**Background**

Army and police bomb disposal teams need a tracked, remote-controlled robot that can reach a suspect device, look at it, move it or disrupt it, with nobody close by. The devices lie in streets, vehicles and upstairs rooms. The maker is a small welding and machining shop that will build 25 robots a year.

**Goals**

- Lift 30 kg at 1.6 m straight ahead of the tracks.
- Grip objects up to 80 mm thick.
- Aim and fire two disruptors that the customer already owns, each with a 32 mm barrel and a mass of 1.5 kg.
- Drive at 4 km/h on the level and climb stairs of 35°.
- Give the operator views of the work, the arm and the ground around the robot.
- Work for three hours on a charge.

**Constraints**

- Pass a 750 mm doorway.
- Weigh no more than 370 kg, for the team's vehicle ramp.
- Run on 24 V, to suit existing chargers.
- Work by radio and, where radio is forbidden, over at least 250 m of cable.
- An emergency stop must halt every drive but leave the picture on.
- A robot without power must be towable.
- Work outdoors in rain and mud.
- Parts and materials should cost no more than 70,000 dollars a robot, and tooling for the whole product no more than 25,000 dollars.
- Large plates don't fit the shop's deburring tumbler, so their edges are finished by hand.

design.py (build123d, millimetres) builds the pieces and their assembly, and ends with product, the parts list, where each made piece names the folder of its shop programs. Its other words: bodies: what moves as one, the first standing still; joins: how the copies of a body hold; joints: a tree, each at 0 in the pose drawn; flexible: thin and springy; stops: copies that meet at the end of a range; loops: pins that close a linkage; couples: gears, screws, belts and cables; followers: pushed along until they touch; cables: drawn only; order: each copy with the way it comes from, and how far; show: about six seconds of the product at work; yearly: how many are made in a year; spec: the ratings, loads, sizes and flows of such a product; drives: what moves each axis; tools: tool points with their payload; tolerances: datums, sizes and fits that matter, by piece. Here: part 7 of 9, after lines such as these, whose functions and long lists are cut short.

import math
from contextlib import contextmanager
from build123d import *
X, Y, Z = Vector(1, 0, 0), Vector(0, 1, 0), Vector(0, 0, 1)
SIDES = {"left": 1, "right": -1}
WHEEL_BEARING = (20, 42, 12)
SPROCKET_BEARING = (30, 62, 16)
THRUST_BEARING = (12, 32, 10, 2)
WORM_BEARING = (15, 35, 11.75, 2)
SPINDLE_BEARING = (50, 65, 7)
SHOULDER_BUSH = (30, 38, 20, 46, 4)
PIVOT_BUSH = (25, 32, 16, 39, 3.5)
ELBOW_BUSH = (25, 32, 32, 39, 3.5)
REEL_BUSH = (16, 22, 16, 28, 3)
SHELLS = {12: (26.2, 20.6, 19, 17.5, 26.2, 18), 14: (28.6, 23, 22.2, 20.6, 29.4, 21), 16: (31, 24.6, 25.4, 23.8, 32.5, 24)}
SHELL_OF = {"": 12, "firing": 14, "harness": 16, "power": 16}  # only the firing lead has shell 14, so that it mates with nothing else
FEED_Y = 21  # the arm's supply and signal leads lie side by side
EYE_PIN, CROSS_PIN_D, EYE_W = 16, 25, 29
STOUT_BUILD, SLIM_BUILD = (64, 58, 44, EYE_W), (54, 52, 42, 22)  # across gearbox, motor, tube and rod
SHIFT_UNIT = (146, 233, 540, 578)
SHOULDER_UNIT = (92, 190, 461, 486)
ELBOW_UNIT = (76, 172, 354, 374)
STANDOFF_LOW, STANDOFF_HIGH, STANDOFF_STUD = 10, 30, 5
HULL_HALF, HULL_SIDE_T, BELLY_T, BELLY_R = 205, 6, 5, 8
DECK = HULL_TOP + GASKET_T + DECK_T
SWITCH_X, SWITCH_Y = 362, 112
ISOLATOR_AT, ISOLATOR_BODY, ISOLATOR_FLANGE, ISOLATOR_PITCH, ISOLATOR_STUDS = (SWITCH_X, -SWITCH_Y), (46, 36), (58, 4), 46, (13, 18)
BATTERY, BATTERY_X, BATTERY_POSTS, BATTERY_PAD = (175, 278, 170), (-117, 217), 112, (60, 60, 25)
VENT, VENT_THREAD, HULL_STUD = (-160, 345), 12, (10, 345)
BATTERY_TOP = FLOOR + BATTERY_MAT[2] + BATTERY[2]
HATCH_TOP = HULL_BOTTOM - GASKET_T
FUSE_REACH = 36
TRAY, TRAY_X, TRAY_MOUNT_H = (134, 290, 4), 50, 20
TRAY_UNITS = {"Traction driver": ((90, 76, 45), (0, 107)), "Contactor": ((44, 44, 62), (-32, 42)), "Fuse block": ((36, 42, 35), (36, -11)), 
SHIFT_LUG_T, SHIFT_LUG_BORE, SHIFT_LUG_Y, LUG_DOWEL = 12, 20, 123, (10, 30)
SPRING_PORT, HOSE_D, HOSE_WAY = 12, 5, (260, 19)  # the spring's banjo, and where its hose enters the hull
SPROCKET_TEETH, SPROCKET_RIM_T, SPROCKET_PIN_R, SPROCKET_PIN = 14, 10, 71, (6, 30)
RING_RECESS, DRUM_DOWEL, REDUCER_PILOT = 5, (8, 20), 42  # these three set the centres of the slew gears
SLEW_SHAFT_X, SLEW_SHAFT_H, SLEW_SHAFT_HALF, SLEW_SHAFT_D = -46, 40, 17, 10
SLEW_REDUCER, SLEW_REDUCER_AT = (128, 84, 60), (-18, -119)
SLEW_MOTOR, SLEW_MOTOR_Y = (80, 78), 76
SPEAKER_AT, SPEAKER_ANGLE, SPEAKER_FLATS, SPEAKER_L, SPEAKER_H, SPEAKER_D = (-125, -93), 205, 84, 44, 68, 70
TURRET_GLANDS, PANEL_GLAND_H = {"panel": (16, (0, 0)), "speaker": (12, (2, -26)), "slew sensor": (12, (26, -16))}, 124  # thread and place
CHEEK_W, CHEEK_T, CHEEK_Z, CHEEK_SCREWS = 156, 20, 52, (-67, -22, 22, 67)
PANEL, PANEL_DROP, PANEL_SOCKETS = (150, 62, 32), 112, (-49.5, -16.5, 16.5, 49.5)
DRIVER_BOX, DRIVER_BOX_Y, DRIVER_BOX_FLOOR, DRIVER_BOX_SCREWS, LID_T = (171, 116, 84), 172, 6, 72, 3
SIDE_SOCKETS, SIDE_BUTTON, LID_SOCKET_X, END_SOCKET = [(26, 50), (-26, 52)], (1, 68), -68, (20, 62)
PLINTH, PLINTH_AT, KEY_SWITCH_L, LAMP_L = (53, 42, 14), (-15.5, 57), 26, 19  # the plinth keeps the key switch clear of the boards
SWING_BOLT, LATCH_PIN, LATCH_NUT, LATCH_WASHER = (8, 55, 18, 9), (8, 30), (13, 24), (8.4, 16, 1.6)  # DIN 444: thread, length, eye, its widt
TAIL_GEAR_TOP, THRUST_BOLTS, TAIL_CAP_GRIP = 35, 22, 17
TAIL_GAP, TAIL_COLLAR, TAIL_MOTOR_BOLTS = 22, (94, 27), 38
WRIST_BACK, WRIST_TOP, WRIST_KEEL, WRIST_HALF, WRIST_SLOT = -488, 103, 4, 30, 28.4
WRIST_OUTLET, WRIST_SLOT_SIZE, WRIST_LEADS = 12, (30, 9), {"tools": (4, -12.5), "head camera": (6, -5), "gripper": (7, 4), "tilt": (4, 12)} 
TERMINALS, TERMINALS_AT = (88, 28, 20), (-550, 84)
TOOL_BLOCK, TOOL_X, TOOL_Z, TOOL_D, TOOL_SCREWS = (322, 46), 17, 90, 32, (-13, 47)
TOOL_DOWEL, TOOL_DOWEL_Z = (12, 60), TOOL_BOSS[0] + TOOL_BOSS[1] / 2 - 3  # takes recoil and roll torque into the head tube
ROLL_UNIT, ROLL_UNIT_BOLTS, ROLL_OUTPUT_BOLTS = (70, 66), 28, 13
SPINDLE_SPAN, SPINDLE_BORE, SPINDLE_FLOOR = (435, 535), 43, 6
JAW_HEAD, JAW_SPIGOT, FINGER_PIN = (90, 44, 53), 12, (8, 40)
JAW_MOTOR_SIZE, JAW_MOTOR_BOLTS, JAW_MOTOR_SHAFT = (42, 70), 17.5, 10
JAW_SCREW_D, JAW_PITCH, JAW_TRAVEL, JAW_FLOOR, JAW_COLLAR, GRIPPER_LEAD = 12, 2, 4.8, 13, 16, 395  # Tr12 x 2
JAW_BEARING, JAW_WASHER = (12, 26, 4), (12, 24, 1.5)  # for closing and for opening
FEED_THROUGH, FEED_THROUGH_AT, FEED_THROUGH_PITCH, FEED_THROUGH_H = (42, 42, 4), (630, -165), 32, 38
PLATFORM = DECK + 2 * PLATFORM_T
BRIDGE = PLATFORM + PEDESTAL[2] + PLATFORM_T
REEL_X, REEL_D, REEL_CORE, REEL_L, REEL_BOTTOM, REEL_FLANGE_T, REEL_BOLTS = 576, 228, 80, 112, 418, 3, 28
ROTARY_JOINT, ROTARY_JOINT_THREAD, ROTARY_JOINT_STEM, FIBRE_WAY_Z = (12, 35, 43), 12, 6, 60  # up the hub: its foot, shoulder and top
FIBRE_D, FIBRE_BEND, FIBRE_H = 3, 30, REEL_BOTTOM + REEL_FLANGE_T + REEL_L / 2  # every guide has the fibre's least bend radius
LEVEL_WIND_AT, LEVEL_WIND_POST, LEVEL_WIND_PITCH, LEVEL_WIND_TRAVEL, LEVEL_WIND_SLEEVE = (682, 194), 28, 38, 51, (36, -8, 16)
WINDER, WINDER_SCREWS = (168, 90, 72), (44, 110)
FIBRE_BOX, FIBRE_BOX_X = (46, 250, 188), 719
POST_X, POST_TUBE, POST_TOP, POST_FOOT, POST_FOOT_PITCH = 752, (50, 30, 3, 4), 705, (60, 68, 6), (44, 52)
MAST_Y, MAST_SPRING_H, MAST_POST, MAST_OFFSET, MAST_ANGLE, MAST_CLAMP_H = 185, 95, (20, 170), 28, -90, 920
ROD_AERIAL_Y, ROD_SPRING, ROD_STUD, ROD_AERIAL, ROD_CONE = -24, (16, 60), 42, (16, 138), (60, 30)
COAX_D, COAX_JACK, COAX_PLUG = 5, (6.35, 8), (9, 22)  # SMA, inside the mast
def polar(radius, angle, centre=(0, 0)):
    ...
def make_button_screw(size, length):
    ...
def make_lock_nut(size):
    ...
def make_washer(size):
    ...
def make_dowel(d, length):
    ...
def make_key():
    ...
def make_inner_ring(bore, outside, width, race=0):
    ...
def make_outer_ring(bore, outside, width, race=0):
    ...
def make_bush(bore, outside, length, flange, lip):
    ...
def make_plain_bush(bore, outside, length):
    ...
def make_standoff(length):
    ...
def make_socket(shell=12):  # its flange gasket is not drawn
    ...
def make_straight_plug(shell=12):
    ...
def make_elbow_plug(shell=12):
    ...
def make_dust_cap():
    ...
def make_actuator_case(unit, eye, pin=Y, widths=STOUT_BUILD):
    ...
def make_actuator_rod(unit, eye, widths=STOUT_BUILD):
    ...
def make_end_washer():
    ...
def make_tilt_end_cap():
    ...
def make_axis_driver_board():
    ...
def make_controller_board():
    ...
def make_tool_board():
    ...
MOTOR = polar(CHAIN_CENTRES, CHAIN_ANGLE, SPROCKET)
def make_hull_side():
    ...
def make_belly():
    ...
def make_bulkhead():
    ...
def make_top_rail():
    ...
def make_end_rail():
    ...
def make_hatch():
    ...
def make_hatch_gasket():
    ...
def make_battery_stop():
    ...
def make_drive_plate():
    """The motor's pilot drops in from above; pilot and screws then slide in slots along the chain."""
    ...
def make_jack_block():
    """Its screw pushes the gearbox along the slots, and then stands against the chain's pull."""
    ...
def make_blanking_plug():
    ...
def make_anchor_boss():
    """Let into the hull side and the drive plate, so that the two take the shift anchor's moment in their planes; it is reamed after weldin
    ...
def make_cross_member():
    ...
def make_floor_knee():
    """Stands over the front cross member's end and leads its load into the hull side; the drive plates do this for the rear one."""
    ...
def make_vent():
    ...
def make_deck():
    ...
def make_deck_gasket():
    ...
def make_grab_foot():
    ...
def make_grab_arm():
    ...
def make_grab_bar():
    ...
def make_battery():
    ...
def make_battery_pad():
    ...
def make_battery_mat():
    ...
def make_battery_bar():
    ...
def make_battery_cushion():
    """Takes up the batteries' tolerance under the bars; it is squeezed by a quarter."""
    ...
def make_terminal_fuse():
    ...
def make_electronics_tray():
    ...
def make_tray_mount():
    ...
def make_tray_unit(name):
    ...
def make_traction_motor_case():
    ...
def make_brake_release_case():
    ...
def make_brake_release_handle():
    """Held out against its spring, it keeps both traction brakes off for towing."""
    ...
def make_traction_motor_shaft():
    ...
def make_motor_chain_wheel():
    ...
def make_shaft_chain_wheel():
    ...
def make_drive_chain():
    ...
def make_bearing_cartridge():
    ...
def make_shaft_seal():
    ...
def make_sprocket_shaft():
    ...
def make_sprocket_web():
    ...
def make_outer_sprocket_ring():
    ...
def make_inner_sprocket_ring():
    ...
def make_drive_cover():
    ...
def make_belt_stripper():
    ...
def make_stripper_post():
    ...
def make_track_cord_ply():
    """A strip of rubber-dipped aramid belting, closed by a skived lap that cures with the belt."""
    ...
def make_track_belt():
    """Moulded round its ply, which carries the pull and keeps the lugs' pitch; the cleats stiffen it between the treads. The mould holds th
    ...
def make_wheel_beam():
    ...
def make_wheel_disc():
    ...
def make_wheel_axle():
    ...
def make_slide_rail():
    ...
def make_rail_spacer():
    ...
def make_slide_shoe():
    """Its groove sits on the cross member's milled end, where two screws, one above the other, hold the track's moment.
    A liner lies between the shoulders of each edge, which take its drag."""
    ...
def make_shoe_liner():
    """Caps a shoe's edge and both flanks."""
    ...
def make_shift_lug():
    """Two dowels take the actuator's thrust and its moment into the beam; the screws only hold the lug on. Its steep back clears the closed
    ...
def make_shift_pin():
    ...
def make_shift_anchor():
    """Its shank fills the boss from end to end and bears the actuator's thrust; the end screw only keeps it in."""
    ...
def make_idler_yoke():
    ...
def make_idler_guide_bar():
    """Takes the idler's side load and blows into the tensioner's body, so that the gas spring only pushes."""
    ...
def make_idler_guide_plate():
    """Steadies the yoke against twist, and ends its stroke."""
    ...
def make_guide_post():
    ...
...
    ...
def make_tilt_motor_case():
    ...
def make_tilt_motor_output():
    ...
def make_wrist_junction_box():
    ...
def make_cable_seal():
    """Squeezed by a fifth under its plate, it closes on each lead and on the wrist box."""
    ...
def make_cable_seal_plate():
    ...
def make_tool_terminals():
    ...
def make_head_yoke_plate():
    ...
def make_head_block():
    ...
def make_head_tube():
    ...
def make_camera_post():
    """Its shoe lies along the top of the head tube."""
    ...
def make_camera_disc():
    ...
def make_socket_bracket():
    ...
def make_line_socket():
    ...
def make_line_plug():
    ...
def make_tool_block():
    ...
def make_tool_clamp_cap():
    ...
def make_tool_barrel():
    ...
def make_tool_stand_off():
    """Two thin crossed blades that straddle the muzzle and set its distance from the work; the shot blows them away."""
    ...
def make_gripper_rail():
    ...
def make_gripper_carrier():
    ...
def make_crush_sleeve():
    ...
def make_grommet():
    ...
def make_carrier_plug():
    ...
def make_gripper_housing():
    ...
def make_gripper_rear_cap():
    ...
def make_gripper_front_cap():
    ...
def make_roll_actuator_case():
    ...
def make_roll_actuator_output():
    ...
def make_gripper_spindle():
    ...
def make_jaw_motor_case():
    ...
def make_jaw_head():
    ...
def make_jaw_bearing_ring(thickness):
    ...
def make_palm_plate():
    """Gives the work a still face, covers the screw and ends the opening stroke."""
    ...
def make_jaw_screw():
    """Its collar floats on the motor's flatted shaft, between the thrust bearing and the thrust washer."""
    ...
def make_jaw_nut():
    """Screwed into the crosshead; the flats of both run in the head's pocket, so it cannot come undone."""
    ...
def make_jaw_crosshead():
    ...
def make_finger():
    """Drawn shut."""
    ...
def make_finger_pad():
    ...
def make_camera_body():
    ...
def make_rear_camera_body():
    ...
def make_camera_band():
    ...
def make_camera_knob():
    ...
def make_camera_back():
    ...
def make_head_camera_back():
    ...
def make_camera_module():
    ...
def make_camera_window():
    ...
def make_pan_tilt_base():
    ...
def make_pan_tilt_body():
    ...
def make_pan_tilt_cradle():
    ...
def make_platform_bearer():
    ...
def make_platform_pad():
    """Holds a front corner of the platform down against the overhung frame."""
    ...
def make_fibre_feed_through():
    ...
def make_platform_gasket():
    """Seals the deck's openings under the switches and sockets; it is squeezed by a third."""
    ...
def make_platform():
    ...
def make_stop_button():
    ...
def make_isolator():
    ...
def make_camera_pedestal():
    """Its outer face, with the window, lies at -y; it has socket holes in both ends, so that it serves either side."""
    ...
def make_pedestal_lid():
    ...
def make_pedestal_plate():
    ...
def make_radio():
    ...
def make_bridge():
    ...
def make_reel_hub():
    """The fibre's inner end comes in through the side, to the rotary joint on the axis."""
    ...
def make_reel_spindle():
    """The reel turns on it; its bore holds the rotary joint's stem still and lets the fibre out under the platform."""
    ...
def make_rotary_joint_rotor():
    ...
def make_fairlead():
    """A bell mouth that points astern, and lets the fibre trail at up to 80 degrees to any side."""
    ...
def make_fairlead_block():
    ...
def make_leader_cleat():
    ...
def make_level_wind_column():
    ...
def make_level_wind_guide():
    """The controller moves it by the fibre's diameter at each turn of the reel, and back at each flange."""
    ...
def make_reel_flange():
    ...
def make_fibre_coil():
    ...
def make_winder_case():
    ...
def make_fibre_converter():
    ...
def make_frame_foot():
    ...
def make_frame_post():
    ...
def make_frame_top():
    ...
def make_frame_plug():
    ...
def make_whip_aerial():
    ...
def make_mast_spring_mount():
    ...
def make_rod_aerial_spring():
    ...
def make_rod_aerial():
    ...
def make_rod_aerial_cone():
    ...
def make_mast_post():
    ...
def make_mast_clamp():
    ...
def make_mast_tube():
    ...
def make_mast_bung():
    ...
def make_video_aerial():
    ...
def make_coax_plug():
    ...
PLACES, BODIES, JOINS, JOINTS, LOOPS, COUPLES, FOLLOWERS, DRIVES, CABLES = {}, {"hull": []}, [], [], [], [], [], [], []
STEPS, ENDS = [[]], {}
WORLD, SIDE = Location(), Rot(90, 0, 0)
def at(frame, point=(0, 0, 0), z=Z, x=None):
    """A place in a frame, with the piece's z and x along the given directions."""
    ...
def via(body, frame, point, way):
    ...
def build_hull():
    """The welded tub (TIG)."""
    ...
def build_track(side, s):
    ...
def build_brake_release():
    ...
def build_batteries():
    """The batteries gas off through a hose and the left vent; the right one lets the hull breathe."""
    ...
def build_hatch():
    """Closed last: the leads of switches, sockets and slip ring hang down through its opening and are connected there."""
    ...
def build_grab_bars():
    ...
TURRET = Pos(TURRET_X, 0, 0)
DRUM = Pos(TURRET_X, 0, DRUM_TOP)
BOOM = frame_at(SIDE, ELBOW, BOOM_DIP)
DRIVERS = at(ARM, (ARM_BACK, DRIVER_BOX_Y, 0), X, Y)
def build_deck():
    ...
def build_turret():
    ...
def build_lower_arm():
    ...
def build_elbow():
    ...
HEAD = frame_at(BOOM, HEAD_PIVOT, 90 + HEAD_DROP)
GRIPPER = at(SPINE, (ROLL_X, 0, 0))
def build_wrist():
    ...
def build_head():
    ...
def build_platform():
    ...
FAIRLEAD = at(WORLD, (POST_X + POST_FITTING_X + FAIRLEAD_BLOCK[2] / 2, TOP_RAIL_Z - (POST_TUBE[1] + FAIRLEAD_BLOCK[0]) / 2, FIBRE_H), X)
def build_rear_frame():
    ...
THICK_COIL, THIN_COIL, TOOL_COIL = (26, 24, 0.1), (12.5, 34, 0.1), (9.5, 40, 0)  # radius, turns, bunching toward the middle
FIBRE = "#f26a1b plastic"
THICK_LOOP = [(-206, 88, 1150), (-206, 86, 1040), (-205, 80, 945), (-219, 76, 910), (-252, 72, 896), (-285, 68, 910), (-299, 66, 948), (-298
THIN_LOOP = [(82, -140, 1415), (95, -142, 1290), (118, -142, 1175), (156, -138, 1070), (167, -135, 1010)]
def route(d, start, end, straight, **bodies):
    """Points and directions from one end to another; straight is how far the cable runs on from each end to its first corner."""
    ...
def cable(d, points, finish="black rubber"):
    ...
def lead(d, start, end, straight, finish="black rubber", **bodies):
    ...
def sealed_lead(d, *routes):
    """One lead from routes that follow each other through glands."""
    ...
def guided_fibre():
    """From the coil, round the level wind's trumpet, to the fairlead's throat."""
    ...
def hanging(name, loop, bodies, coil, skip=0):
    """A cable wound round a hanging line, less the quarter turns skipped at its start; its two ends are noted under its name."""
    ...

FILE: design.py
def note_terminals():
    """Where leads meet the bought units."""
    for name, x, s in zip(("front", "rear"), BATTERY_X, (1, -1)):
        for pole, side in (("plus", s), ("minus", -s)):
            ENDS[f"{name} battery {pole}"] = via("hull", WORLD, (x, side * (BATTERY_POSTS - (FUSE_REACH if (name, pole) == ("rear", "plus") else 10)), BATTERY_TOP + 12), -side * Y)
        for side, k in SIDES.items():
            ENDS[f"{name} battery {side} port"] = via("hull", SIDE, (x, BATTERY_TOP - 10, k * BATTERY[1] / 2), k * Z)
    for way, s in (("in", -1), ("out", 1)):
        ENDS[f"isolator {way}"] = via("hull", WORLD, (SWITCH_X - 4, s * ISOLATOR_STUDS[0] - SWITCH_Y, PLATFORM - ISOLATOR_BODY[1] - 10 - 4 * s), -X)
    ENDS["stop button in"] = via("hull", WORLD, (SWITCH_X - 10, SWITCH_Y, PLATFORM - 34), -X)
    for side, s in SIDES.items():
        ENDS[f"{side} traction motor"] = via("hull", SIDE, (*polar(55, 135, MOTOR), s * 18), polar(1, 135))
        ENDS[f"{side} tool terminal"] = via("inner boom", BOOM, (TERMINALS_AT[0] - 20 - 8 * s, TERMINALS_AT[1] - 10.5, WRIST_HALF + 12), -Y)
        for pole, offset in (("plus", 2), ("minus", -2)):
            ENDS[f"{side} lamp {pole}"] = via("lower arm", DRIVERS, (SIDE_BUTTON[0], s * (DRIVER_BOX[1] / 2 + PLINTH[2] - LAMP_L), SIDE_BUTTON[1] + offset), -s * Y)
        ENDS[f"{side} tool"] = via("head", HEAD, (TOOL_X - TOOL_D / 2, 478, s * TOOL_Z), -X)
        ENDS[f"{side} video inlet"] = via("hull", WORLD, (FIBRE_BOX_X - 8, -s * 100, PLATFORM + FIBRE_BOX[2]), Z)
        ENDS[f"{side} lens outlet"] = via("hull", WORLD, (FIBRE_BOX_X - 8, -s * 66, PLATFORM + FIBRE_BOX[2]), Z)
        ENDS[f"{side} fibre converter"] = via("hull", WORLD, (FIBRE_BOX_X - 8, -s * (FIBRE_BOX[1] / 2 + 4), PLATFORM + 32), -s * Y)
    for name, y in (("power", 11), ("return", 1), ("signal", -9)):
        ENDS[f"slip ring {name}"] = via("hull", TURRET, (0, y, DECK), -Z)
    speaker, reel = at(DRUM, (*SPEAKER_AT, SPEAKER_H), polar(1, SPEAKER_ANGLE)), at(WORLD, (REEL_X, 0, REEL_BOTTOM + REEL_FLANGE_T))
    ENDS.update({
        "slip ring rotor": via("turret", DRUM, (0, 0, 0), Z),
        "panel split": via("turret", DRUM, (0, CHEEK_Z + CHEEK_T, PANEL_GLAND_H), Y),
        "traction signals": via("hull", WORLD, (TRAY_X, TRAY_UNITS["Traction driver"][1][1], HATCH_TOP + TRAY_MOUNT_H + TRAY[2] + TRAY_UNITS["Traction driver"][0][2] - 6), Z),
        "slew motor": via("turret", DRUM, (SLEW_SHAFT_X + SLEW_MOTOR[0] / 2, SLEW_MOTOR_Y + 56, 24), X),
        "speaker": via("turret", speaker, (0, 20, SPEAKER_L / 2 - 30), -Z),
        "tool terminals": via("inner boom", BOOM, (TERMINALS_AT[0] - 20, TERMINALS_AT[1] + TERMINALS[1] / 2, WRIST_HALF + 14), Y),
        "roll actuator": via("head", GRIPPER, (-ROLL_UNIT[0] / 2, 0, GRIPPER_LEAD), -X),
        "roll slip ring": via("gripper", GRIPPER, (0, 0, SPINDLE_SPAN[0] + 4), Z),
        "jaw motor": via("gripper", GRIPPER, (0, 0, SPINDLE_SPAN[1] - JAW_SPIGOT - 72), -Z),
        "winder": via("hull", WORLD, (REEL_X + 90, WINDER[1] / 2, BRIDGE + 30), Y),
        "slew sensor": via("turret", DRUM, (SLEW_SHAFT_X, SLEW_REDUCER_AT[1] + SLEW_REDUCER[1] / 2, 12), Y),
        "battery vent": via("hull", SIDE, (*VENT, HULL_HALF - 10), -Z),
        "fibre inner end": via("reel", reel, (0, -REEL_CORE / 2, FIBRE_WAY_Z), Y),
        "rotary joint rotor": via("reel", reel, (0, 0, ROTARY_JOINT[2]), Z),
        "rotary joint stem": via("hull", WORLD, (REEL_X, 0, PLATFORM - 1), -Z),
        "whip aerial": via("hull", WORLD, (POST_X - 14, -MAST_Y, POST_TOP + 5), -X),
        "rod aerial": via("hull", WORLD, (POST_X - 11, ROD_AERIAL_Y, POST_TOP + 5), -X),
        "arming switch tags": via("lower arm", DRIVERS, (SIDE_SOCKETS[1][0], DRIVER_BOX[1] / 2 + PLINTH[2] - KEY_SWITCH_L + 3, SIDE_SOCKETS[1][1] + SHELLS[12][3] / 2), Z),
        "level wind": via("hull", WORLD, (*LEVEL_WIND_AT, FIBRE_H + LEVEL_WIND_TRAVEL + LEVEL_WIND_SLEEVE[2] + 55), Z),
        "level wind outlet": via("hull", WORLD, (FIBRE_BOX_X - 8, 114, PLATFORM + FIBRE_BOX[2]), Z),
        "winder outlet": via("hull", WORLD, (FIBRE_BOX_X - 8, 84, PLATFORM + FIBRE_BOX[2]), Z),
        "feed through below": via("hull", WORLD, (*FEED_THROUGH_AT, PLATFORM), -Z),
        "feed through": via("hull", WORLD, (*FEED_THROUGH_AT, PLATFORM + FEED_THROUGH_H), Z),
        "fibre inlet": via("hull", WORLD, (FIBRE_BOX_X - 8, -FIBRE_BOX[1] / 2 - 4, PLATFORM + 44), -Y),
        "tether": via("hull", FAIRLEAD, (0, 0, 0), Z),
        "tether park": via("hull", WORLD, (REEL_X + 80, -WINDER[1] / 2, BRIDGE + 50), -Y),
    })

def build_cables():
    note_terminals()
    thin = hanging("thin coil", THIN_LOOP, ("boom", "lower arm"), THIN_COIL)
    thick = hanging("thick coil", THICK_LOOP, ("lower arm", "inner boom"), THICK_COIL, skip=1)  # both begin on the side toward the arm, clear of the right elbow actuator
    tool_lead = hanging("tool lead", THICK_LOOP, ("lower arm", "inner boom"), TOOL_COIL, skip=1)
    # Hull: battery, switching and traction
    lead(8, "front battery plus", "rear battery minus", (47, 47), "red rubber")
    lead(8, "rear battery plus", "isolator in", (38, 22), "red rubber", hull=[(262, -50, 372), (300, -112, 374)])
    lead(8, "isolator out", "fuse block 4", (24, 87), "red rubber", hull=[(290, -49, 352), (141, -28, 368)])
    lead(8, "fuse block 2", "contactor 1", (62, 35), "red rubber")
    lead(8, "contactor 4", "traction driver 3", (60, 77), "red rubber")
    lead(8, "front battery minus", "traction driver 1", (56, 75), hull=[(-5, -42, 364)])
    lead(10, "traction driver 4", "right traction motor", (130, 34), hull=[(125, 65, 358), (290, 30, 356)])
    lead(10, "traction driver 2", "left traction motor", (130, 34), hull=[(61, 70, 355), (150, 20, 358), (290, -22, 353)])
    lead(4, "fuse block 1", "converter 4", (25, 36), "red rubber")
    lead(4, "converter 3", "controller in 1", (35, 14))
    lead(3, "fuse block 1", "controller in 4", (30, 12), hull=[(25, -35, 250)])
    lead(4, "converter 2", "traction driver 1", (105, 77))
    lead(8, "contactor 2", "drive fuses 2", (35, 62), "red rubber")
    lead(5, "drive fuses 3", "hull board in 1", (49, 21), hull=[(136, -44, 241)])
    lead(4, "drive fuses 1", "left platform socket inside", (130, 30), hull=[(133, -24, 354)])
    lead(4, "fuse block 3", "left platform socket inside", (80, 24), hull=[(104, -12, 364)])
    lead(4, "fuse block 3", "right platform socket inside", (120, 36), hull=[(133, 30, 349)])
    lead(3, "controller in 2", "hull board in 2", (13, 13))
    lead(3, "hull board in 3", "left hull socket inside", (11, 15), hull=[(45, -48, 220), (85, -150, 262)])
    lead(3, "hull board in 3", "right hull socket inside", (16, 15), hull=[(60, -44, 297), (82, 160, 299)])
    lead(3, "hull board in 2", "left platform socket inside", (11, 48), hull=[(62, -31, 321), (131, 6, 345)])
    lead(3, "controller out 1", "stop button in", (14, 60), hull=[(105, -144, 298), (106, -21, 370), (165, 75, 370)])
    lead(3, "controller out 3", "contactor 3", (15, 40), hull=[(30, -145, 270)])
    lead(3, "controller out 2", "traction signals", (15, 70), hull=[(58, -145, 290)])
    lead(5, "hull board out 1", "left hull socket inside", (24, 18))
    lead(5, "hull board out 2", "right hull socket inside", (30, 22), hull=[(70, -165, 310), (75, 160, 310)])
    lead(8, "drive fuses 4", "slip ring power", (70, 50), "red rubber")
    lead(3, "drive fuses 1", "slip ring signal", (8, 51), "red rubber")
    lead(8, "traction driver 1", "slip ring return", (82, 116))
    lead(5, "controller out 4", "slip ring signal", (20, 95), hull=[(15, -150, 299)])
    lead(6, "controller in 3", "left platform socket inside", (18, 36), hull=[(51, -22, 329), (131, -11, 360)])
    lead(4, "hull board out 3", "left platform socket inside", (31, 42), hull=[(40, -168, 343), (133, -20, 349)])
    lead(4, "controller in 3", "right platform socket inside", (18, 28), hull=[(51, -10, 329), (131, 20, 362)])
    lead(4, "left platform socket inside", "right platform socket inside", (36, 36))
    for side, s in SIDES.items():
        lead(4, f"{side} release", f"{side} brake", (30, 30))
        lead(3, "traction signals", f"{side} gear change", (140, 62), hull=[(150, -s * 15, 364), (290, -s * 58, 358), (330, -s * 60, 358)])
        lead(3, "hull board out 4", f"{side} valve coil", (20, 22), hull=[(0, -160, 346), (-60, -s * 62, 350), (-235, -s * 62, 350), (-262, -s * 125, 292)])
        sealed_lead(HOSE_D, route(HOSE_D, f"{side} spring port", f"{side} hose gland stub", (12, 40)),
                    route(HOSE_D, f"{side} hose gland", f"{side} valve port", (33, 30), hull=[(-205, -s * 148, 255), (-250, -s * 152, 270)]))
    lead(6, "rear battery right port", "front battery right port", (40, 40), "clear")
    lead(6, "front battery left port", "battery vent", (24, 24), "clear")
    lead(6, "left hull socket", "left shift actuator back", (32, 30), hull=[(198, -223, 215), (300, -223, 281), (353, -228, 335), (396, -266, 300)])
    lead(6, "right hull socket", "right shift actuator back", (29, 28), hull=[(201, 224, 215), (303, 223, 280), (356, 231, 335), (382, 261, 300)])
    # Turret
    lead(8, "slip ring rotor", "turret box inside", (28, 28))
    lead(8, "slip ring rotor", "turret power inside", (28, 28), "red rubber")
    for start, end, y in (("turret power", "arm power", -FEED_Y), ("turret box", "arm signals", FEED_Y)):
        lead(9, start, end, (40, 10), turret=[(178, y, 120), (155, y, 168), (80, y, 164)])
    sealed_lead(4, route(4, "turret box inside", "slew sensor gland stub", (24, 20)), route(4, "slew sensor gland", "slew sensor", (27, 38), turret=[(-72, -16, 120), (-72, -16, 14)]))
    sealed_lead(8, route(8, "turret box inside", "panel gland stub", (36, 16)), route(8, "panel gland", "cheek gland", (11, 15)), [ENDS["cheek gland stub"], ENDS["panel split"]])
    for k in range(len(PANEL_SOCKETS)):
        lead(3, "panel split", f"turret panel {k + 1} inside", (10, 10))
    sealed_lead(4, route(4, "slip ring rotor", "speaker gland stub", (20, 20)), route(4, "speaker gland", "speaker", (16, 26), turret=[(-75, -30, 108), (-88, -55, 86)]))
    lead(6, "turret panel 1", "shoulder actuator", (70, 55), turret=[(-140, 185, 205), (-135, 125, 282)])
    lead(6, "turret panel 2", "shoulder sensor", (18, 18))
    lead(6, "turret panel 4", "slew motor", (35, 90))
    lead(5, "turret panel 3", "load pin", (14, 90), turret=[(-112, 144, 91)])  # over the slew motor, then in along the pin's axis, clear of the swinging actuator
    # Lower arm
    lead(4, "arm power inside", "arm board in 1", (13, 13), "red rubber", lower_arm=[(0, 104, -50)])
    lead(4, "arm power inside", "head board in 1", (13, 13), "red rubber", lower_arm=[(18, 105, -50)])
    lead(2, "arm signals inside", "arm board in 2", (7, 8), lower_arm=[(43, 112, -30), (43, 150, -47)])
    lead(2, "arm signals inside", "arm board in 3", (7, 8), lower_arm=[(43, 112, -26), (43, 176, -47)])
    lead(2, "arm signals inside", "right driver box inside", (7, 10), lower_arm=[(44, 114, -20), (44, 226, -20)])
    lead(2, "arm power inside", "right driver box inside", (7, 10), lower_arm=[(44, 114, 20), (44, 226, -16)])
    lead(2, "arm service inside", "arm signals inside", (8, 10))
    sealed_lead(4, route(4, "arm stop button", "arm stop gland", (8, 16)), route(4, "arm stop gland stub", "arm signals inside", (13, 14)))
    lead(3, "arm board in 2", "head board in 2", (12, 12))
    lead(2, "right spare 2 inside", "arm signals inside", (18, 8), lower_arm=[(40, 144, -46), (42, 112, -28)])
    lead(2, "right spare 1 inside", "arm signals inside", (6.5, 8), lower_arm=[(40, 196, -44), (44, 114, -24)])
    lead(1.5, "right lamp plus", "left driver box inside", (12, 25), "red rubber")
    lead(1.5, "right lamp minus", "left driver box inside", (12, 25))
    lead(2, "left spare 1 inside", "arm signals inside", (6.5, 8), lower_arm=[(40, 196, 44), (44, 116, -18)])
    lead(2, "arming switch tags", "left driver box inside", (14, 25), lower_arm=[(43, 200, 30)])
    lead(1.5, "left lamp plus", "left driver box inside", (12, 25), "red rubber")
    lead(1.5, "left lamp minus", "left driver box inside", (12, 25))
    lead(2, "head board in 3", "left driver box inside", (9, 20), lower_arm=[(44, 184, -46)])
    lead(2, "arm board in 3", "right driver box inside", (9, 10), lower_arm=[(42, 195, -46)])
    lead(3, "arm board out 1", "arm signals inside", (12, 12), lower_arm=[(0, 106, 46), (16, 105, 10)])
    lead(3, "arm board out 2", "arm signals inside", (12, 10), lower_arm=[(40, 172, 50), (43, 116, -14)])
    lead(3, "arm board out 3", "right driver box inside", (13, 12), lower_arm=[(38, 196, 41), (43, 222, 0)])
    lead(3, "arm board out 4", "right driver box inside", (12, 12), lower_arm=[(5, 238, 48), (20, 240, 10)])
    lead(3, "head board out 1", "left driver box inside", (11, 14), lower_arm=[(44, 141, 48), (44, 155, 22)])
    lead(3, "head board out 2", "left driver box inside", (11, 14), lower_arm=[(44, 164, 50), (44, 181, 22)])
    lead(3, "head board out 3", "left driver box inside", (11, 14), lower_arm=[(44, 193, 48), (44, 207, 22)])
    lead(3, "head board out 4", "left driver box inside", (11, 14), lower_arm=[(45, 219, 48), (44, 233, 22)])
    for inlet, outlets in ((1, (3, 5, 6, 7, 8)), (4, (2, 7))):
        for outlet in outlets:
            lead(3, f"plug box {inlet} inside", f"plug box {outlet} inside", (10, 10))
    lead(2, "tool board supply", "plug box 1 inside", (14, 7), lower_arm=[(-5, 417, -8)])
    lead(2, "tool board key", "plug box 4 inside", (14, 7), lower_arm=[(-5, 417, 6)])
    lead(2, "tool board brake", "plug box 7 inside", (14, 16))
    lead(2, "tool board tools", "plug box top inside", (20, 25))
    # With the boom raised, the cradle lies behind the plug box and the elbow actuators beside it; the leads run in the gaps between them
    lead(8, "right driver box", "plug box 1", (22, 32), lower_arm=[(12, 327, -70), (17, 347, -70)])
    lead(8, "left driver box", "plug box 4", (25, 41), lower_arm=[(11, 378, 69)])
    lead(6, "plug box 8", "left elbow actuator", (20, 30), lower_arm=[(54, 522, 65), (85, 585, 65)])
    lead(6, "plug box 3", "right elbow actuator", (39, 29), lower_arm=[(94, 493, -62), (81, 575, -64)])
    lead(6, "plug box 6", "side camera", (29, 60), lower_arm=[(36, 557, 63)], boom=[(-39, 18, 62), (-148, 37, 54), (-155, 68, 150)])
    lead(6, "plug box 5", "top camera", (44, 29), lower_arm=[(100, 542, -70)], boom=[(20, -40, -69), (28, 60, -72), (50, 114, -30), (84, 116, 0), (58, 116, 34), (20, 92, 60), (-40, 62, 56), (-188, 77, 52)])
    # Coiled cables to the telescope motor and to the wrist
    cable(4, [ENDS["telescope motor"]] + route(4, "telescope gland", "thin coil start", (46, 8)) + thin
          + route(4, "thin coil end", "plug box 2", (17, 25), lower_arm=[(165, 235, 142), (135, 266, 120), (92, 319, 90)]))
    cable(8, route(8, "plug box 7", "thick coil start", (30, 25), lower_arm=[(10, 520, -58), (-50, 495, -58)]) + thick
          + route(8, "thick coil end", "wrist upper", (33, 26), inner_boom=[(-253, -4, -39), (-386, 7, -75), (-419, 158, -85)]))
    cable(3, route(3, "plug box top", "tool lead start", (24, 8), lower_arm=[(-100, 520, -56)]) + tool_lead
          + route(3, "tool lead end", "wrist lower", (10, 34), inner_boom=[(-255, -40, -66), (-320, 20, -60), (-385, 80, -62)]))
    # Wrist and head
    lead(6, "head camera outlet", "head socket", (85, 30), inner_boom=[(-680, 118, 70)], head=[(65, 20, 105)])
    lead(7, "gripper outlet", "gripper socket", (80, 40), inner_boom=[(-661, 111, -40)], head=[(30, -1, -62), (-50, 40, -62), (-62, 107, -45), (-129, 120, -31), (-150, 79, -37), (-108, 54, -5)])
    lead(4, "tilt outlet", "tilt motor", (52, 34))
    for name in WRIST_LEADS:
        lead(3, "wrist lower inside" if name == "tools" else "wrist upper inside", f"{name} outlet stub", (10, 15 if name == "tools" else 10))
    lead(4, "tools outlet", "tool terminals", (30, 50))
    lead(2.5, "left tool terminal", "left tool", (30, 40), "red rubber", inner_boom=[(-560, 0, 58)], head=[(-12, 88, 66), (19, 195, 70), (-44, 331, 112), (-46, 448, 104)])
    lead(2.5, "right tool terminal", "right tool", (30, 40), "red rubber", inner_boom=[(-550, -5, 40)], head=[(-70, 60, -20), (-40, 195, -70), (-44, 331, -112), (-46, 448, -104)])
    sealed_lead(4, route(4, "head socket inside", "head camera", (16, 60), head=[(62, 287, -32), (62, 112, -32), (130, 84, -32), (186, 90, -16), (186, 37, -2)]), [ENDS["head camera module"]])
    lead(6, "gripper socket inside", "roll actuator", (20, 85), head=[(-45, 288, -2)])
    lead(3, "roll slip ring", "jaw motor", (4, 4))
    # Rear platform
    lead(7, "left platform socket", "left pedestal front lower", (55, 70))
    lead(6, "left pedestal front upper", "left camera pan", (35, 45), hull=[(450, -232, 614), (664, -250, 596), (668, -245, 641)])
    lead(7, "right platform socket", "right pedestal front lower", (55, 70))
    lead(6, "right pedestal front upper", "right camera pan", (35, 45), hull=[(450, 232, 614), (664, 250, 596), (668, 245, 641)])
    for side, s in SIDES.items():  # each camera's leads have the slack for half a turn
        lead(6, f"{side} camera", f"{side} video inlet", (30, 98), hull=[(680, -s * 203, 730), (640, -s * 212, 665), (640, -s * 170, 582), (684, -s * 150, 590), (676, -s * 140, 700)])
        lead(5, f"{side} camera lens", f"{side} lens outlet", (45, 105), hull=[(680, -s * 135, 800), (660, -s * 125, 720), (622, -s * 118, 660), (655, -s * 90, 622), (678, -s * 72, 700)])
    lead(7, "left pedestal rear upper", "left fibre converter", (90, 30), hull=[(675, -185, 425)])
    lead(5, "winder outlet", "winder", (35, 39))
    lead(4, "level wind outlet", "level wind", (40, 35))
    sealed_lead(COAX_D, route(COAX_D, "right pedestal rear upper", "mast foot", (70, 41), hull=[(665, 150, 770), (715, 150, 728)]), [ENDS["video aerial"]])  # up the mast, with slack for its spring
    lead(5, "right pedestal rear lower", "whip aerial", (25, 25), hull=[(645, 235, 469), (655, 225, 640), (712, 150, 695), (712, -140, 705)])
    lead(5, "right pedestal rear lower", "rod aerial", (25, 22), hull=[(652, 238, 466), (662, 230, 640), (719, 155, 700), (719, 10, 710)])
    lead(4, "left pedestal front lower inside", "camera board in 1", (20, 20), hull=[(468, -175, 475)])
    lead(3, "left pedestal front lower inside", "camera board in 2", (26, 18), hull=[(484, -178, 477)])
    lead(3, "left pedestal front upper inside", "camera board in 3", (30, 15), hull=[(490, -185, 480)])
    lead(4, "left pedestal front lower inside", "left pedestal rear upper inside", (40, 40))
    lead(4, "left pedestal front lower inside", "left pedestal rear lower inside", (40, 40))
    lead(3, "camera board out 1", "left pedestal front upper inside", (13, 22), hull=[(470, -175, 582)])
    lead(3, "camera board out 2", "left pedestal front upper inside", (13, 40), hull=[(498, -180, 582)])
    lead(3, "camera board out 3", "left pedestal front lower inside", (13, 50), hull=[(525, -175, 582)])
    lead(3, "camera board out 4", "left pedestal front lower inside", (13, 70), hull=[(550, -175, 582)])
    lead(4, "right pedestal front lower inside", "radio in 3", (30, 20), hull=[(495, 175, 475)])
    lead(4, "right pedestal front lower inside", "right pedestal front upper inside", (18, 18))
    lead(3, "radio out 2", "right pedestal rear upper inside", (13, 40), hull=[(530, 180, 582)])
    lead(3, "radio out 3", "right pedestal rear lower inside", (13, 60), hull=[(503, 182, 582)])
    # The fibre's inner end reaches the converter by the rotary joint and the coupler in the platform. Its outer end leaves by the level wind and the fairlead in an armoured leader,
    # whose plug goes to the console; it is shown stowed on a blind socket.
    lead(3, "fibre inner end", "rotary joint rotor", (20, 17), FIBRE)
    lead(3, "rotary joint stem", "feed through below", (11, 12), FIBRE)
    lead(5, "feed through", "fibre inlet", (34, 32))
    cable(FIBRE_D, guided_fibre(), FIBRE)
    lead(6, "tether", "tether park", (70, 60), hull=[(830, 20, 560), (810, -160, 640), (800, -228, 640), (790, -240, 456), (745, -235, 265), (682, -200, 60), (725, -171, 0), (825, -190, 30), (890, -225, 200), (879, -240, 425), (815, -238, 700), (745, -228, 775), (660, -170, 735)])


def build():
    build_hull()
    for side, s in SIDES.items():
        build_track(side, s)
    build_brake_release()
    build_batteries()
    build_deck()
    build_turret()
    build_lower_arm()
    build_elbow()
    build_wrist()
    build_head()
    build_platform()
    build_grab_bars()
    build_rear_frame()
    build_hatch()
    build_cables()


def copies(piece, part):
    return [place * part for place in PLACES[piece]]


build()

if __name__ == "__main__":
    assembly = Compound(children=[
        *copies("Key", make_key()),  # Key
        *copies("Socket", make_socket()),  # Socket
        *copies("Straight plug", make_straight_plug()),  # Straight plug
        *copies("Elbow plug", make_elbow_plug()),  # Elbow plug
        *copies("Dust cap", make_dust_cap()),  # Dust cap
        *copies("Line socket", make_line_socket()),  # Line socket
        *copies("Line plug", make_line_plug()),  # Line plug
        *copies("Power socket", make_socket(SHELL_OF["power"])),  # Power socket
        *copies("Power straight plug", make_straight_plug(SHELL_OF["power"])),  # Power straight plug
        *copies("Harness socket", make_socket(SHELL_OF["harness"])),  # Harness socket
        *copies("Harness straight plug", make_straight_plug(SHELL_OF["harness"])),  # Harness straight plug
        *copies("Harness elbow plug", make_elbow_plug(SHELL_OF["harness"])),  # Harness elbow plug
        *copies("Firing socket", make_socket(SHELL_OF["firing"])),  # Firing socket
        *copies("Firing straight plug", make_straight_plug(SHELL_OF["firing"])),  # Firing straight plug
        *copies("Firing elbow plug", make_elbow_plug(SHELL_OF["firing"])),  # Firing elbow plug
        *copies("End washer", make_end_washer()),  # End washer
        *copies("Tilt end cap", make_tilt_end_cap()),  # Tilt end cap
        *copies("Axis driver board", make_axis_driver_board()),  # Axis driver board
        *copies("Controller board", make_controller_board()),  # Controller board
        *copies("Tool board", make_tool_board()),  # Tool board
        *copies("Hull side", make_hull_side()),  # Hull side
        *copies("Belly", make_belly()),  # Belly
        *copies("Bulkhead", make_bulkhead()),  # Bulkhead
        *copies("Top rail", make_top_rail()),  # Top rail
        *copies("End rail", make_end_rail()),  # End rail
        *copies("Hatch", make_hatch()),  # Hatch
        *copies("Hatch gasket", make_hatch_gasket()),  # Hatch gasket
        *copies("Battery stop", make_battery_stop()),  # Battery stop
        *copies("Drive plate", make_drive_plate()),  # Drive plate
        *copies("Jack block", make_jack_block()),  # Jack block
        *copies("Anchor boss", make_anchor_boss()),  # Anchor boss
        *copies("Cross member", make_cross_member()),  # Cross member
        *copies("Floor knee", make_floor_knee()),  # Floor knee
        *copies("Deck", make_deck()),  # Deck
        *copies("Deck gasket", make_deck_gasket()),  # Deck gasket
        *copies("Grab foot", make_grab_foot()),  # Grab foot
        *copies("Grab arm", make_grab_arm()),  # Grab arm
        *copies("Grab bar", make_grab_bar()),  # Grab bar
        *copies("Battery", make_battery()),  # Battery
        *copies("Battery pad", make_battery_pad()),  # Battery pad
        *copies("Battery mat", make_battery_mat()),  # Battery mat
        *copies("Battery bar", make_battery_bar()),  # Battery bar
        *copies("Battery cushion", make_battery_cushion()),  # Battery cushion
        *copies("Terminal fuse", make_terminal_fuse()),  # Terminal fuse
        *copies("Vent", make_vent()),  # Vent
        *copies("Blanking plug", make_blanking_plug()),  # Blanking plug
        *copies("Electronics tray", make_electronics_tray()),  # Electronics tray
        *copies("Tray mount", make_tray_mount()),  # Tray mount
        *copies("Traction motor case", make_traction_motor_case()),  # Traction motor case
        *copies("Traction motor shaft", make_traction_motor_shaft()),  # Traction motor shaft
        *copies("Brake release case", make_brake_release_case()),  # Brake release case
        *copies("Brake release handle", make_brake_release_handle()),  # Brake release handle
        *copies("Motor chain wheel", make_motor_chain_wheel()),  # Motor chain wheel
        *copies("Shaft chain wheel", make_shaft_chain_wheel()),  # Shaft chain wheel
        *copies("Drive chain", make_drive_chain()),  # Drive chain
        *copies("Bearing cartridge", make_bearing_cartridge()),  # Bearing cartridge
        *copies("Shaft seal", make_shaft_seal()),  # Shaft seal
        *copies("Sprocket shaft", make_sprocket_shaft()),  # Sprocket shaft
        *copies("Sprocket web", make_sprocket_web()),  # Sprocket web
        *copies("Outer sprocket ring", make_outer_sprocket_ring()),  # Outer sprocket ring
        *copies("Inner sprocket ring", make_inner_sprocket_ring()),  # Inner sprocket ring
        *copies("Drive cover", make_drive_cover()),  # Drive cover
        *copies("Belt stripper", make_belt_stripper()),  # Belt stripper
        *copies("Stripper post", make_stripper_post()),  # Stripper post
        *copies("Track belt", make_track_belt()),  # Track belt
        *copies("Track cord ply", make_track_cord_ply()),  # Track cord ply
        *copies("Wheel beam", make_wheel_beam()),  # Wheel beam
        *copies("Wheel disc", make_wheel_disc()),  # Wheel disc
        *copies("Wheel axle", make_wheel_axle()),  # Wheel axle
        *copies("Slide rail", make_slide_rail()),  # Slide rail
        *copies("Rail spacer", make_rail_spacer()),  # Rail spacer
        *copies("Slide shoe", make_slide_shoe()),  # Slide shoe
        *copies("Shoe liner", make_shoe_liner()),  # Shoe liner
        *copies("Shift lug", make_shift_lug()),  # Shift lug
        *copies("Shift pin", make_shift_pin()),  # Shift pin
        *copies("Shift anchor", make_shift_anchor()),  # Shift anchor
        *copies("Idler yoke", make_idler_yoke()),  # Idler yoke
        *copies("Idler guide bar", make_idler_guide_bar()),  # Idler guide bar
        *copies("Idler guide plate", make_idler_guide_plate()),  # Idler guide plate
        *copies("Guide post", make_guide_post()),  # Guide post
        *copies("Tensioner body", make_tensioner_body()),  # Tensioner body
        *copies("Tensioner gland", make_tensioner_gland()),  # Tensioner gland
        *copies("Gas spring tube", make_gas_spring_tube()),  # Gas spring tube
        *copies("Gas spring rod", make_gas_spring_rod()),  # Gas spring rod
        *copies("Rod collar", make_rod_collar()),  # Rod collar
        *copies("Track lock valve", make_track_lock_valve()),  # Track lock valve
        *copies("Rubbing plate", make_rubbing_plate()),  # Rubbing plate
        *copies("Rubbing strip", make_rubbing_strip()),  # Rubbing strip
        *copies("Left deflector", make_left_deflector()),  # Left deflector
        *copies("Right deflector", make_right_deflector()),  # Right deflector
        *copies("Ring pedestal", make_ring_pedestal()),  # Ring pedestal
        *copies("Slewing ring inner ring", make_slewing_ring_inner_ring()),  # Slewing ring inner ring
        *copies("Slewing ring outer ring", make_slewing_ring_outer_ring()),  # Slewing ring outer ring
        *copies("Slip ring stator", make_slip_ring_stator()),  # Slip ring stator
        *copies("Slip ring rotor", make_slip_ring_rotor()),  # Slip ring rotor
        *copies("Slew gear", make_slew_gear()),  # Slew gear
        *copies("Slew pinion", make_slew_pinion()),  # Slew pinion
        *copies("Circlip", make_circlip()),  # Circlip
        *copies("Drum floor", make_drum_floor()),  # Drum floor
        *copies("Drum skirt", make_drum_skirt()),  # Drum skirt
        *copies("Drum rim", make_drum_rim()),  # Drum rim
        *copies("Drum top", make_drum_top()),  # Drum top
        *copies("Slew reducer case", make_slew_reducer_case()),  # Slew reducer case
        *copies("Slew reducer output", make_slew_reducer_output()),  # Slew reducer output
        *copies("Slew motor case", make_slew_motor_case()),  # Slew motor case
        *copies("Slew cross shaft", make_slew_cross_shaft()),  # Slew cross shaft
        *copies("Slew coupling", make_slew_coupling()),  # Slew coupling
        *copies("Left cheek", make_left_cheek()),  # Left cheek
        *copies("Right cheek", make_right_cheek()),  # Right cheek
        *copies("Shoulder shield", make_shoulder_shield()),  # Shoulder shield
        *copies("Shield spacer", make_shield_spacer()),  # Shield spacer
        *copies("Sensor cover", make_sensor_cover()),  # Sensor cover
        *copies("Shoulder sensor", make_shoulder_sensor()),  # Shoulder sensor
        *copies("Sensor magnet", make_sensor_magnet()),  # Sensor magnet
        *copies("Turret panel", make_turret_panel()),  # Turret panel
        *copies("Turret junction box", make_turret_junction_box()),  # Turret junction box
        *copies("Turret box lid", make_turret_box_lid()),  # Turret box lid
        *copies("Turret box gasket", make_turret_box_gasket()),  # Turret box gasket
        *copies("Actuator clevis", make_actuator_clevis()),  # Actuator clevis
        *copies("Load pin", make_load_pin()),  # Load pin
        *copies("Speaker housing", make_speaker_housing()),  # Speaker housing
        *copies("Speaker", make_speaker()),  # Speaker
        *copies("Arm plate", make_arm_plate()),  # Arm plate
        *copies("Arm web", make_arm_web()),  # Arm web
        *copies("Arm front plate", make_arm_front_plate()),  # Arm front plate
        *copies("Shoulder hub", make_shoulder_hub()),  # Shoulder hub
        *copies("Elbow hub", make_elbow_hub()),  # Elbow hub
        *copies("Pin boss", make_pin_boss()),  # Pin boss
        *copies("Arm cross pin", make_arm_cross_pin()),  # Arm cross pin
        *copies("Shoulder pin", make_shoulder_pin()),  # Shoulder pin
        *copies("Elbow pin", make_elbow_pin()),  # Elbow pin
        *copies("Arm driver box", make_arm_driver_box()),  # Arm driver box
        *copies("Arm driver lid", make_arm_driver_lid()),  # Arm driver lid
        *copies("Arm plug box", make_arm_plug_box()),  # Arm plug box
        *copies("Arming lamp", make_arming_lamp()),  # Arming lamp
        *copies("Arm stop button", make_arm_stop_button()),  # Arm stop button
        *copies("Arming switch", make_arming_switch()),  # Arming switch
        *copies("Switch plinth", make_switch_plinth()),  # Switch plinth
        *copies("Index plate", make_index_plate()),  # Index plate
        *copies("Cradle bar", make_cradle_bar()),  # Cradle bar
        *copies("Tail shaft", make_tail_shaft()),  # Tail shaft
        *copies("Front saddle", make_front_saddle()),  # Front saddle
        *copies("Saddle cap", make_saddle_cap()),  # Saddle cap
        *copies("Swing bolt", make_swing_bolt()),  # Swing bolt
        *copies("Latch nut", make_latch_nut()),  # Latch nut
        *copies("Rear saddle", make_rear_saddle()),  # Rear saddle
        *copies("Rear saddle cap", make_rear_saddle_cap()),  # Rear saddle cap
        *copies("Outer boom", make_outer_boom()),  # Outer boom
        *copies("Inner boom", make_inner_boom()),  # Inner boom
        *copies("Wrist coupling", make_wrist_coupling()),  # Wrist coupling
        *copies("Nose guide", make_nose_guide()),  # Nose guide
        *copies("Boom slider", make_boom_slider()),  # Boom slider
        *copies("Slider pad", make_slider_pad()),  # Slider pad
        *copies("Lead nut", make_lead_nut()),  # Lead nut
        *copies("Lead screw", make_lead_screw()),  # Lead screw
        *copies("Thrust block", make_thrust_block()),  # Thrust block
        *copies("Tail plate", make_tail_plate()),  # Tail plate
        *copies("Tail cap", make_tail_cap()),  # Tail cap
        *copies("Screw gear", make_screw_gear()),  # Screw gear
        *copies("Motor gear", make_motor_gear()),  # Motor gear
        *copies("Motor pillar", make_motor_pillar()),  # Motor pillar
        *copies("Telescope motor case", make_telescope_motor_case()),  # Telescope motor case
        *copies("Motor cover", make_motor_cover()),  # Motor cover
        *copies("Motor cover end", make_motor_cover_end()),  # Motor cover end
        *copies("Cable gland", make_cable_gland(12, 4)),  # Cable gland
        *copies("Hose gland", make_cable_gland(12, HOSE_D)),  # Hose gland
        *copies("Large cable gland", make_cable_gland(16, 8)),  # Large cable gland
        *copies("Accessory clamp", make_accessory_clamp()),  # Accessory clamp
        *copies("Clamping lever", make_clamping_lever()),  # Clamping lever
        *copies("Side camera plate", make_side_camera_plate()),  # Side camera plate
        *copies("Top camera disc", make_top_camera_disc()),  # Top camera disc
        *copies("Top camera case", make_top_camera_case()),  # Top camera case
        *copies("Top camera lid", make_top_camera_lid()),  # Top camera lid
        *copies("Round window", make_round_window()),  # Round window
        *copies("Wrist body", make_wrist_body()),  # Wrist body
        *copies("Tilt shaft", make_tilt_shaft()),  # Tilt shaft

        *copies("Worm cover", make_worm_cover()),  # Worm cover
        *copies("Tilt motor case", make_tilt_motor_case()),  # Tilt motor case
        *copies("Tilt motor output", make_tilt_motor_output()),  # Tilt motor output
        *copies("Tilt worm", make_tilt_worm()),  # Tilt worm
        *copies("Tilt worm wheel", make_tilt_worm_wheel()),  # Tilt worm wheel
        *copies("Wrist junction box", make_wrist_junction_box()),  # Wrist junction box
        *copies("Cable seal", make_cable_seal()),  # Cable seal
        *copies("Cable seal plate", make_cable_seal_plate()),  # Cable seal plate
        *copies("Tool terminals", make_tool_terminals()),  # Tool terminals
        *copies("Head yoke plate", make_head_yoke_plate()),  # Head yoke plate
        *copies("Head block", make_head_block()),  # Head block
        *copies("Head tube", make_head_tube()),  # Head tube
        *copies("Camera post", make_camera_post()),  # Camera post
        *copies("Camera disc", make_camera_disc()),  # Camera disc
        *copies("Socket bracket", make_socket_bracket()),  # Socket bracket
        *copies("Tool block", make_tool_block()),  # Tool block
        *copies("Tool clamp cap", make_tool_clamp_cap()),  # Tool clamp cap
        *copies("Tool barrel", make_tool_barrel()),  # Tool barrel
        *copies("Tool stand off", make_tool_stand_off()),  # Tool stand off
        *copies("Gripper rail", make_gripper_rail()),  # Gripper rail
        *copies("Gripper carrier", make_gripper_carrier()),  # Gripper carrier
        *copies("Crush sleeve", make_crush_sleeve()),  # Crush sleeve
        *copies("Grommet", make_grommet()),  # Grommet
        *copies("Carrier plug", make_carrier_plug()),  # Carrier plug
        *copies("Gripper housing", make_gripper_housing()),  # Gripper housing
        *copies("Gripper rear cap", make_gripper_rear_cap()),  # Gripper rear cap
        *copies("Gripper front cap", make_gripper_front_cap()),  # Gripper front cap
        *copies("Roll actuator case", make_roll_actuator_case()),  # Roll actuator case
        *copies("Roll actuator output", make_roll_actuator_output()),  # Roll actuator output
        *copies("Gripper spindle", make_gripper_spindle()),  # Gripper spindle
        *copies("Jaw motor case", make_jaw_motor_case()),  # Jaw motor case
        *copies("Jaw screw", make_jaw_screw()),  # Jaw screw
        *copies("Jaw nut", make_jaw_nut()),  # Jaw nut
        *copies("Jaw head", make_jaw_head()),  # Jaw head
        *copies("Palm plate", make_palm_plate()),  # Palm plate
        *copies("Jaw crosshead", make_jaw_crosshead()),  # Jaw crosshead
        *copies("Finger", make_finger()),  # Finger
        *copies("Finger pad", make_finger_pad()),  # Finger pad
        *copies("Camera body", make_camera_body()),  # Camera body
        *copies("Rear camera body", make_rear_camera_body()),  # Rear camera body
        *copies("Camera band", make_camera_band()),  # Camera band
        *copies("Camera knob", make_camera_knob()),  # Camera knob
        *copies("Camera back", make_camera_back()),  # Camera back
        *copies("Head camera back", make_head_camera_back()),  # Head camera back
        *copies("Camera module", make_camera_module()),  # Camera module
        *copies("Camera window", make_camera_window()),  # Camera window
        *copies("Pan tilt base", make_pan_tilt_base()),  # Pan tilt base
        *copies("Pan tilt body", make_pan_tilt_body()),  # Pan tilt body
        *copies("Pan tilt cradle", make_pan_tilt_cradle()),  # Pan tilt cradle
        *copies("Platform bearer", make_platform_bearer()),  # Platform bearer
        *copies("Platform gasket", make_platform_gasket()),  # Platform gasket
        *copies("Platform", make_platform()),  # Platform
        *copies("Platform pad", make_platform_pad()),  # Platform pad
        *copies("Fibre feed through", make_fibre_feed_through()),  # Fibre feed through
        *copies("Stop button", make_stop_button()),  # Stop button
        *copies("Isolator", make_isolator()),  # Isolator
        *copies("Camera pedestal", make_camera_pedestal()),  # Camera pedestal
        *copies("Pedestal lid", make_pedestal_lid()),  # Pedestal lid
        *copies("Pedestal plate", make_pedestal_plate()),  # Pedestal plate
        *copies("Radio", make_radio()),  # Radio
        *copies("Bridge", make_bridge()),  # Bridge
        *copies("Reel hub", make_reel_hub()),  # Reel hub
        *copies("Fairlead", make_fairlead()),  # Fairlead
        *copies("Fairlead block", make_fairlead_block()),  # Fairlead block
        *copies("Leader cleat", make_leader_cleat()),  # Leader cleat
        *copies("Level wind column", make_level_wind_column()),  # Level wind column
        *copies("Level wind guide", make_level_wind_guide()),  # Level wind guide
        *copies("Reel spindle", make_reel_spindle()),  # Reel spindle
        *copies("Reel flange", make_reel_flange()),  # Reel flange
        *copies("Fibre coil", make_fibre_coil()),  # Fibre coil
        *copies("Rotary joint rotor", make_rotary_joint_rotor()),  # Rotary joint rotor
        *copies("Rotary joint stem", make_flatted_shaft(ROTARY_JOINT_STEM, 19.8, 28, 12)),  # Rotary joint stem
        *copies("Winder case", make_winder_case()),  # Winder case
        *copies("Fibre converter", make_fibre_converter()),  # Fibre converter
        *copies("Frame foot", make_frame_foot()),  # Frame foot
        *copies("Frame post", make_frame_post()),  # Frame post
        *copies("Frame top", make_frame_top()),  # Frame top
        *copies("Frame plug", make_frame_plug()),  # Frame plug
        *copies("Whip aerial", make_whip_aerial()),  # Whip aerial
        *copies("Rod aerial spring", make_rod_aerial_spring()),  # Rod aerial spring
        *copies("Rod aerial", make_rod_aerial()),  # Rod aerial
        *copies("Rod aerial cone", make_rod_aerial_cone()),  # Rod aerial cone
        *copies("Mast spring mount", make_mast_spring_mount()),  # Mast spring mount
        *copies("Mast post", make_mast_post()),  # Mast post
        *copies("Mast clamp", make_mast_clamp()),  # Mast clamp
        *copies("Mast tube", make_mast_tube()),  # Mast tube
        *copies("Video aerial", make_video_aerial()),  # Video aerial
        *copies("Coax plug", make_coax_plug()),  # Coax plug
        *copies("Mast bung", make_mast_bung()),  # Mast bung
        *copies("Wheel bearing inner ring", make_inner_ring(*WHEEL_BEARING)),  # Wheel bearing inner ring
        *copies("Wheel bearing outer ring", make_outer_ring(*WHEEL_BEARING)),  # Wheel bearing outer ring
        *copies("Sprocket bearing inner ring", make_inner_ring(*SPROCKET_BEARING)),  # Sprocket bearing inner ring
        *copies("Sprocket bearing outer ring", make_outer_ring(*SPROCKET_BEARING)),  # Sprocket bearing outer ring
        *copies("Thrust bearing inner ring", make_inner_ring(*THRUST_BEARING)),  # Thrust bearing inner ring
        *copies("Thrust bearing outer ring", make_outer_ring(*THRUST_BEARING)),  # Thrust bearing outer ring
        *copies("Worm bearing inner ring", make_inner_ring(*WORM_BEARING)),  # Worm bearing inner ring
        *copies("Worm bearing outer ring", make_outer_ring(*WORM_BEARING)),  # Worm bearing outer ring
        *copies("Spindle bearing inner ring", make_inner_ring(*SPINDLE_BEARING)),  # Spindle bearing inner ring
        *copies("Spindle bearing outer ring", make_outer_ring(*SPINDLE_BEARING)),  # Spindle bearing outer ring
        *copies("Shoulder bush", make_bush(*SHOULDER_BUSH)),  # Shoulder bush
        *copies("Pivot bush", make_bush(*PIVOT_BUSH)),  # Pivot bush
        *copies("Elbow bush", make_bush(*ELBOW_BUSH)),  # Elbow bush
        *copies("Reel bush", make_bush(*REEL_BUSH)),  # Reel bush
        *copies("Shift actuator case", make_actuator_case(SHIFT_UNIT, EYE_PIN)),  # Shift actuator case
        *copies("Shift actuator rod", make_actuator_rod(SHIFT_UNIT, EYE_PIN)),  # Shift actuator rod
        *copies("Shoulder actuator case", make_actuator_case(SHOULDER_UNIT, EYE_PIN, X)),  # Shoulder actuator case
        *copies("Shoulder actuator rod", make_actuator_rod(SHOULDER_UNIT, CROSS_PIN_D)),  # Shoulder actuator rod
        *copies("Elbow actuator case", make_actuator_case(ELBOW_UNIT, EYE_PIN, widths=SLIM_BUILD)),  # Elbow actuator case
        *copies("Elbow actuator rod", make_actuator_rod(ELBOW_UNIT, EYE_PIN, widths=SLIM_BUILD)),  # Elbow actuator rod
        *copies("Traction driver", make_tray_unit("Traction driver")),  # Traction driver
        *copies("Contactor", make_tray_unit("Contactor")),  # Contactor
        *copies("Fuse block", make_tray_unit("Fuse block")),  # Fuse block
        *copies("Drive fuses", make_tray_unit("Drive fuses")),  # Drive fuses
        *copies("Converter", make_tray_unit("Converter")),  # Converter
        *copies("Standoff M3x10", make_standoff(STANDOFF_LOW)),  # Standoff M3x10
        *copies("Standoff M3x30", make_standoff(STANDOFF_HIGH)),  # Standoff M3x30
        *copies("Washer M8", make_washer(8)),  # Washer M8
        *copies("Slew reducer input", make_flatted_shaft(10, 54.8, 46, 16)),  # Slew reducer input
        *copies("Slew motor shaft", make_flatted_shaft(10, 29.8, 46, 16)),  # Slew motor shaft
        *copies("Telescope motor shaft", make_flatted_shaft(12, 29.8, TAIL_GAP + TAIL_GEAR_TOP, 24)),  # Telescope motor shaft
        *copies("Jaw motor shaft", make_flatted_shaft(JAW_MOTOR_SHAFT, 11.8, 11, 9)),  # Jaw motor shaft
        *copies("Jaw bearing cage", make_jaw_bearing_ring(JAW_BEARING[2] - 1)),  # Jaw bearing cage
        *copies("Jaw bearing washer", make_jaw_bearing_ring(1)),  # Jaw bearing washer
        *copies("Jaw thrust washer", make_plain_bush(*JAW_WASHER)),  # Jaw thrust washer
        *copies("Winder shaft", make_flatted_shaft(10, 29.8, 38, 18)),  # Winder shaft
        *copies("Sprocket pin", make_dowel(*SPROCKET_PIN)),  # Sprocket pin
        *copies("Lug dowel", make_dowel(*LUG_DOWEL)),  # Lug dowel
        *copies("Finger pin", make_dowel(*FINGER_PIN)),  # Finger pin
        *copies("Latch pin", make_dowel(*LATCH_PIN)),  # Latch pin
        *copies("Drum dowel", make_dowel(*DRUM_DOWEL)),  # Drum dowel
        *copies("Tool dowel", make_dowel(*TOOL_DOWEL)),  # Tool dowel
        *copies("Lock nut M8", make_lock_nut(8)),  # Lock nut M8
        *copies("Lock nut M10", make_lock_nut(10)),  # Lock nut M10
        *copies("Lock nut M16", make_lock_nut(16)),  # Lock nut M16
        *copies("Button screw M3x6", make_button_screw(3, 6)),  # Button screw M3x6
        *copies("Button screw M3x8", make_button_screw(3, 8)),  # Button screw M3x8
        *copies("Button screw M3x12", make_button_screw(3, 12)),  # Button screw M3x12
        *copies("Button screw M3x16", make_button_screw(3, 16)),  # Button screw M3x16
        *copies("Button screw M3x20", make_button_screw(3, 20)),  # Button screw M3x20
        *copies("Button screw M4x8", make_button_screw(4, 8)),  # Button screw M4x8
        *copies("Button screw M4x10", make_button_screw(4, 10)),  # Button screw M4x10
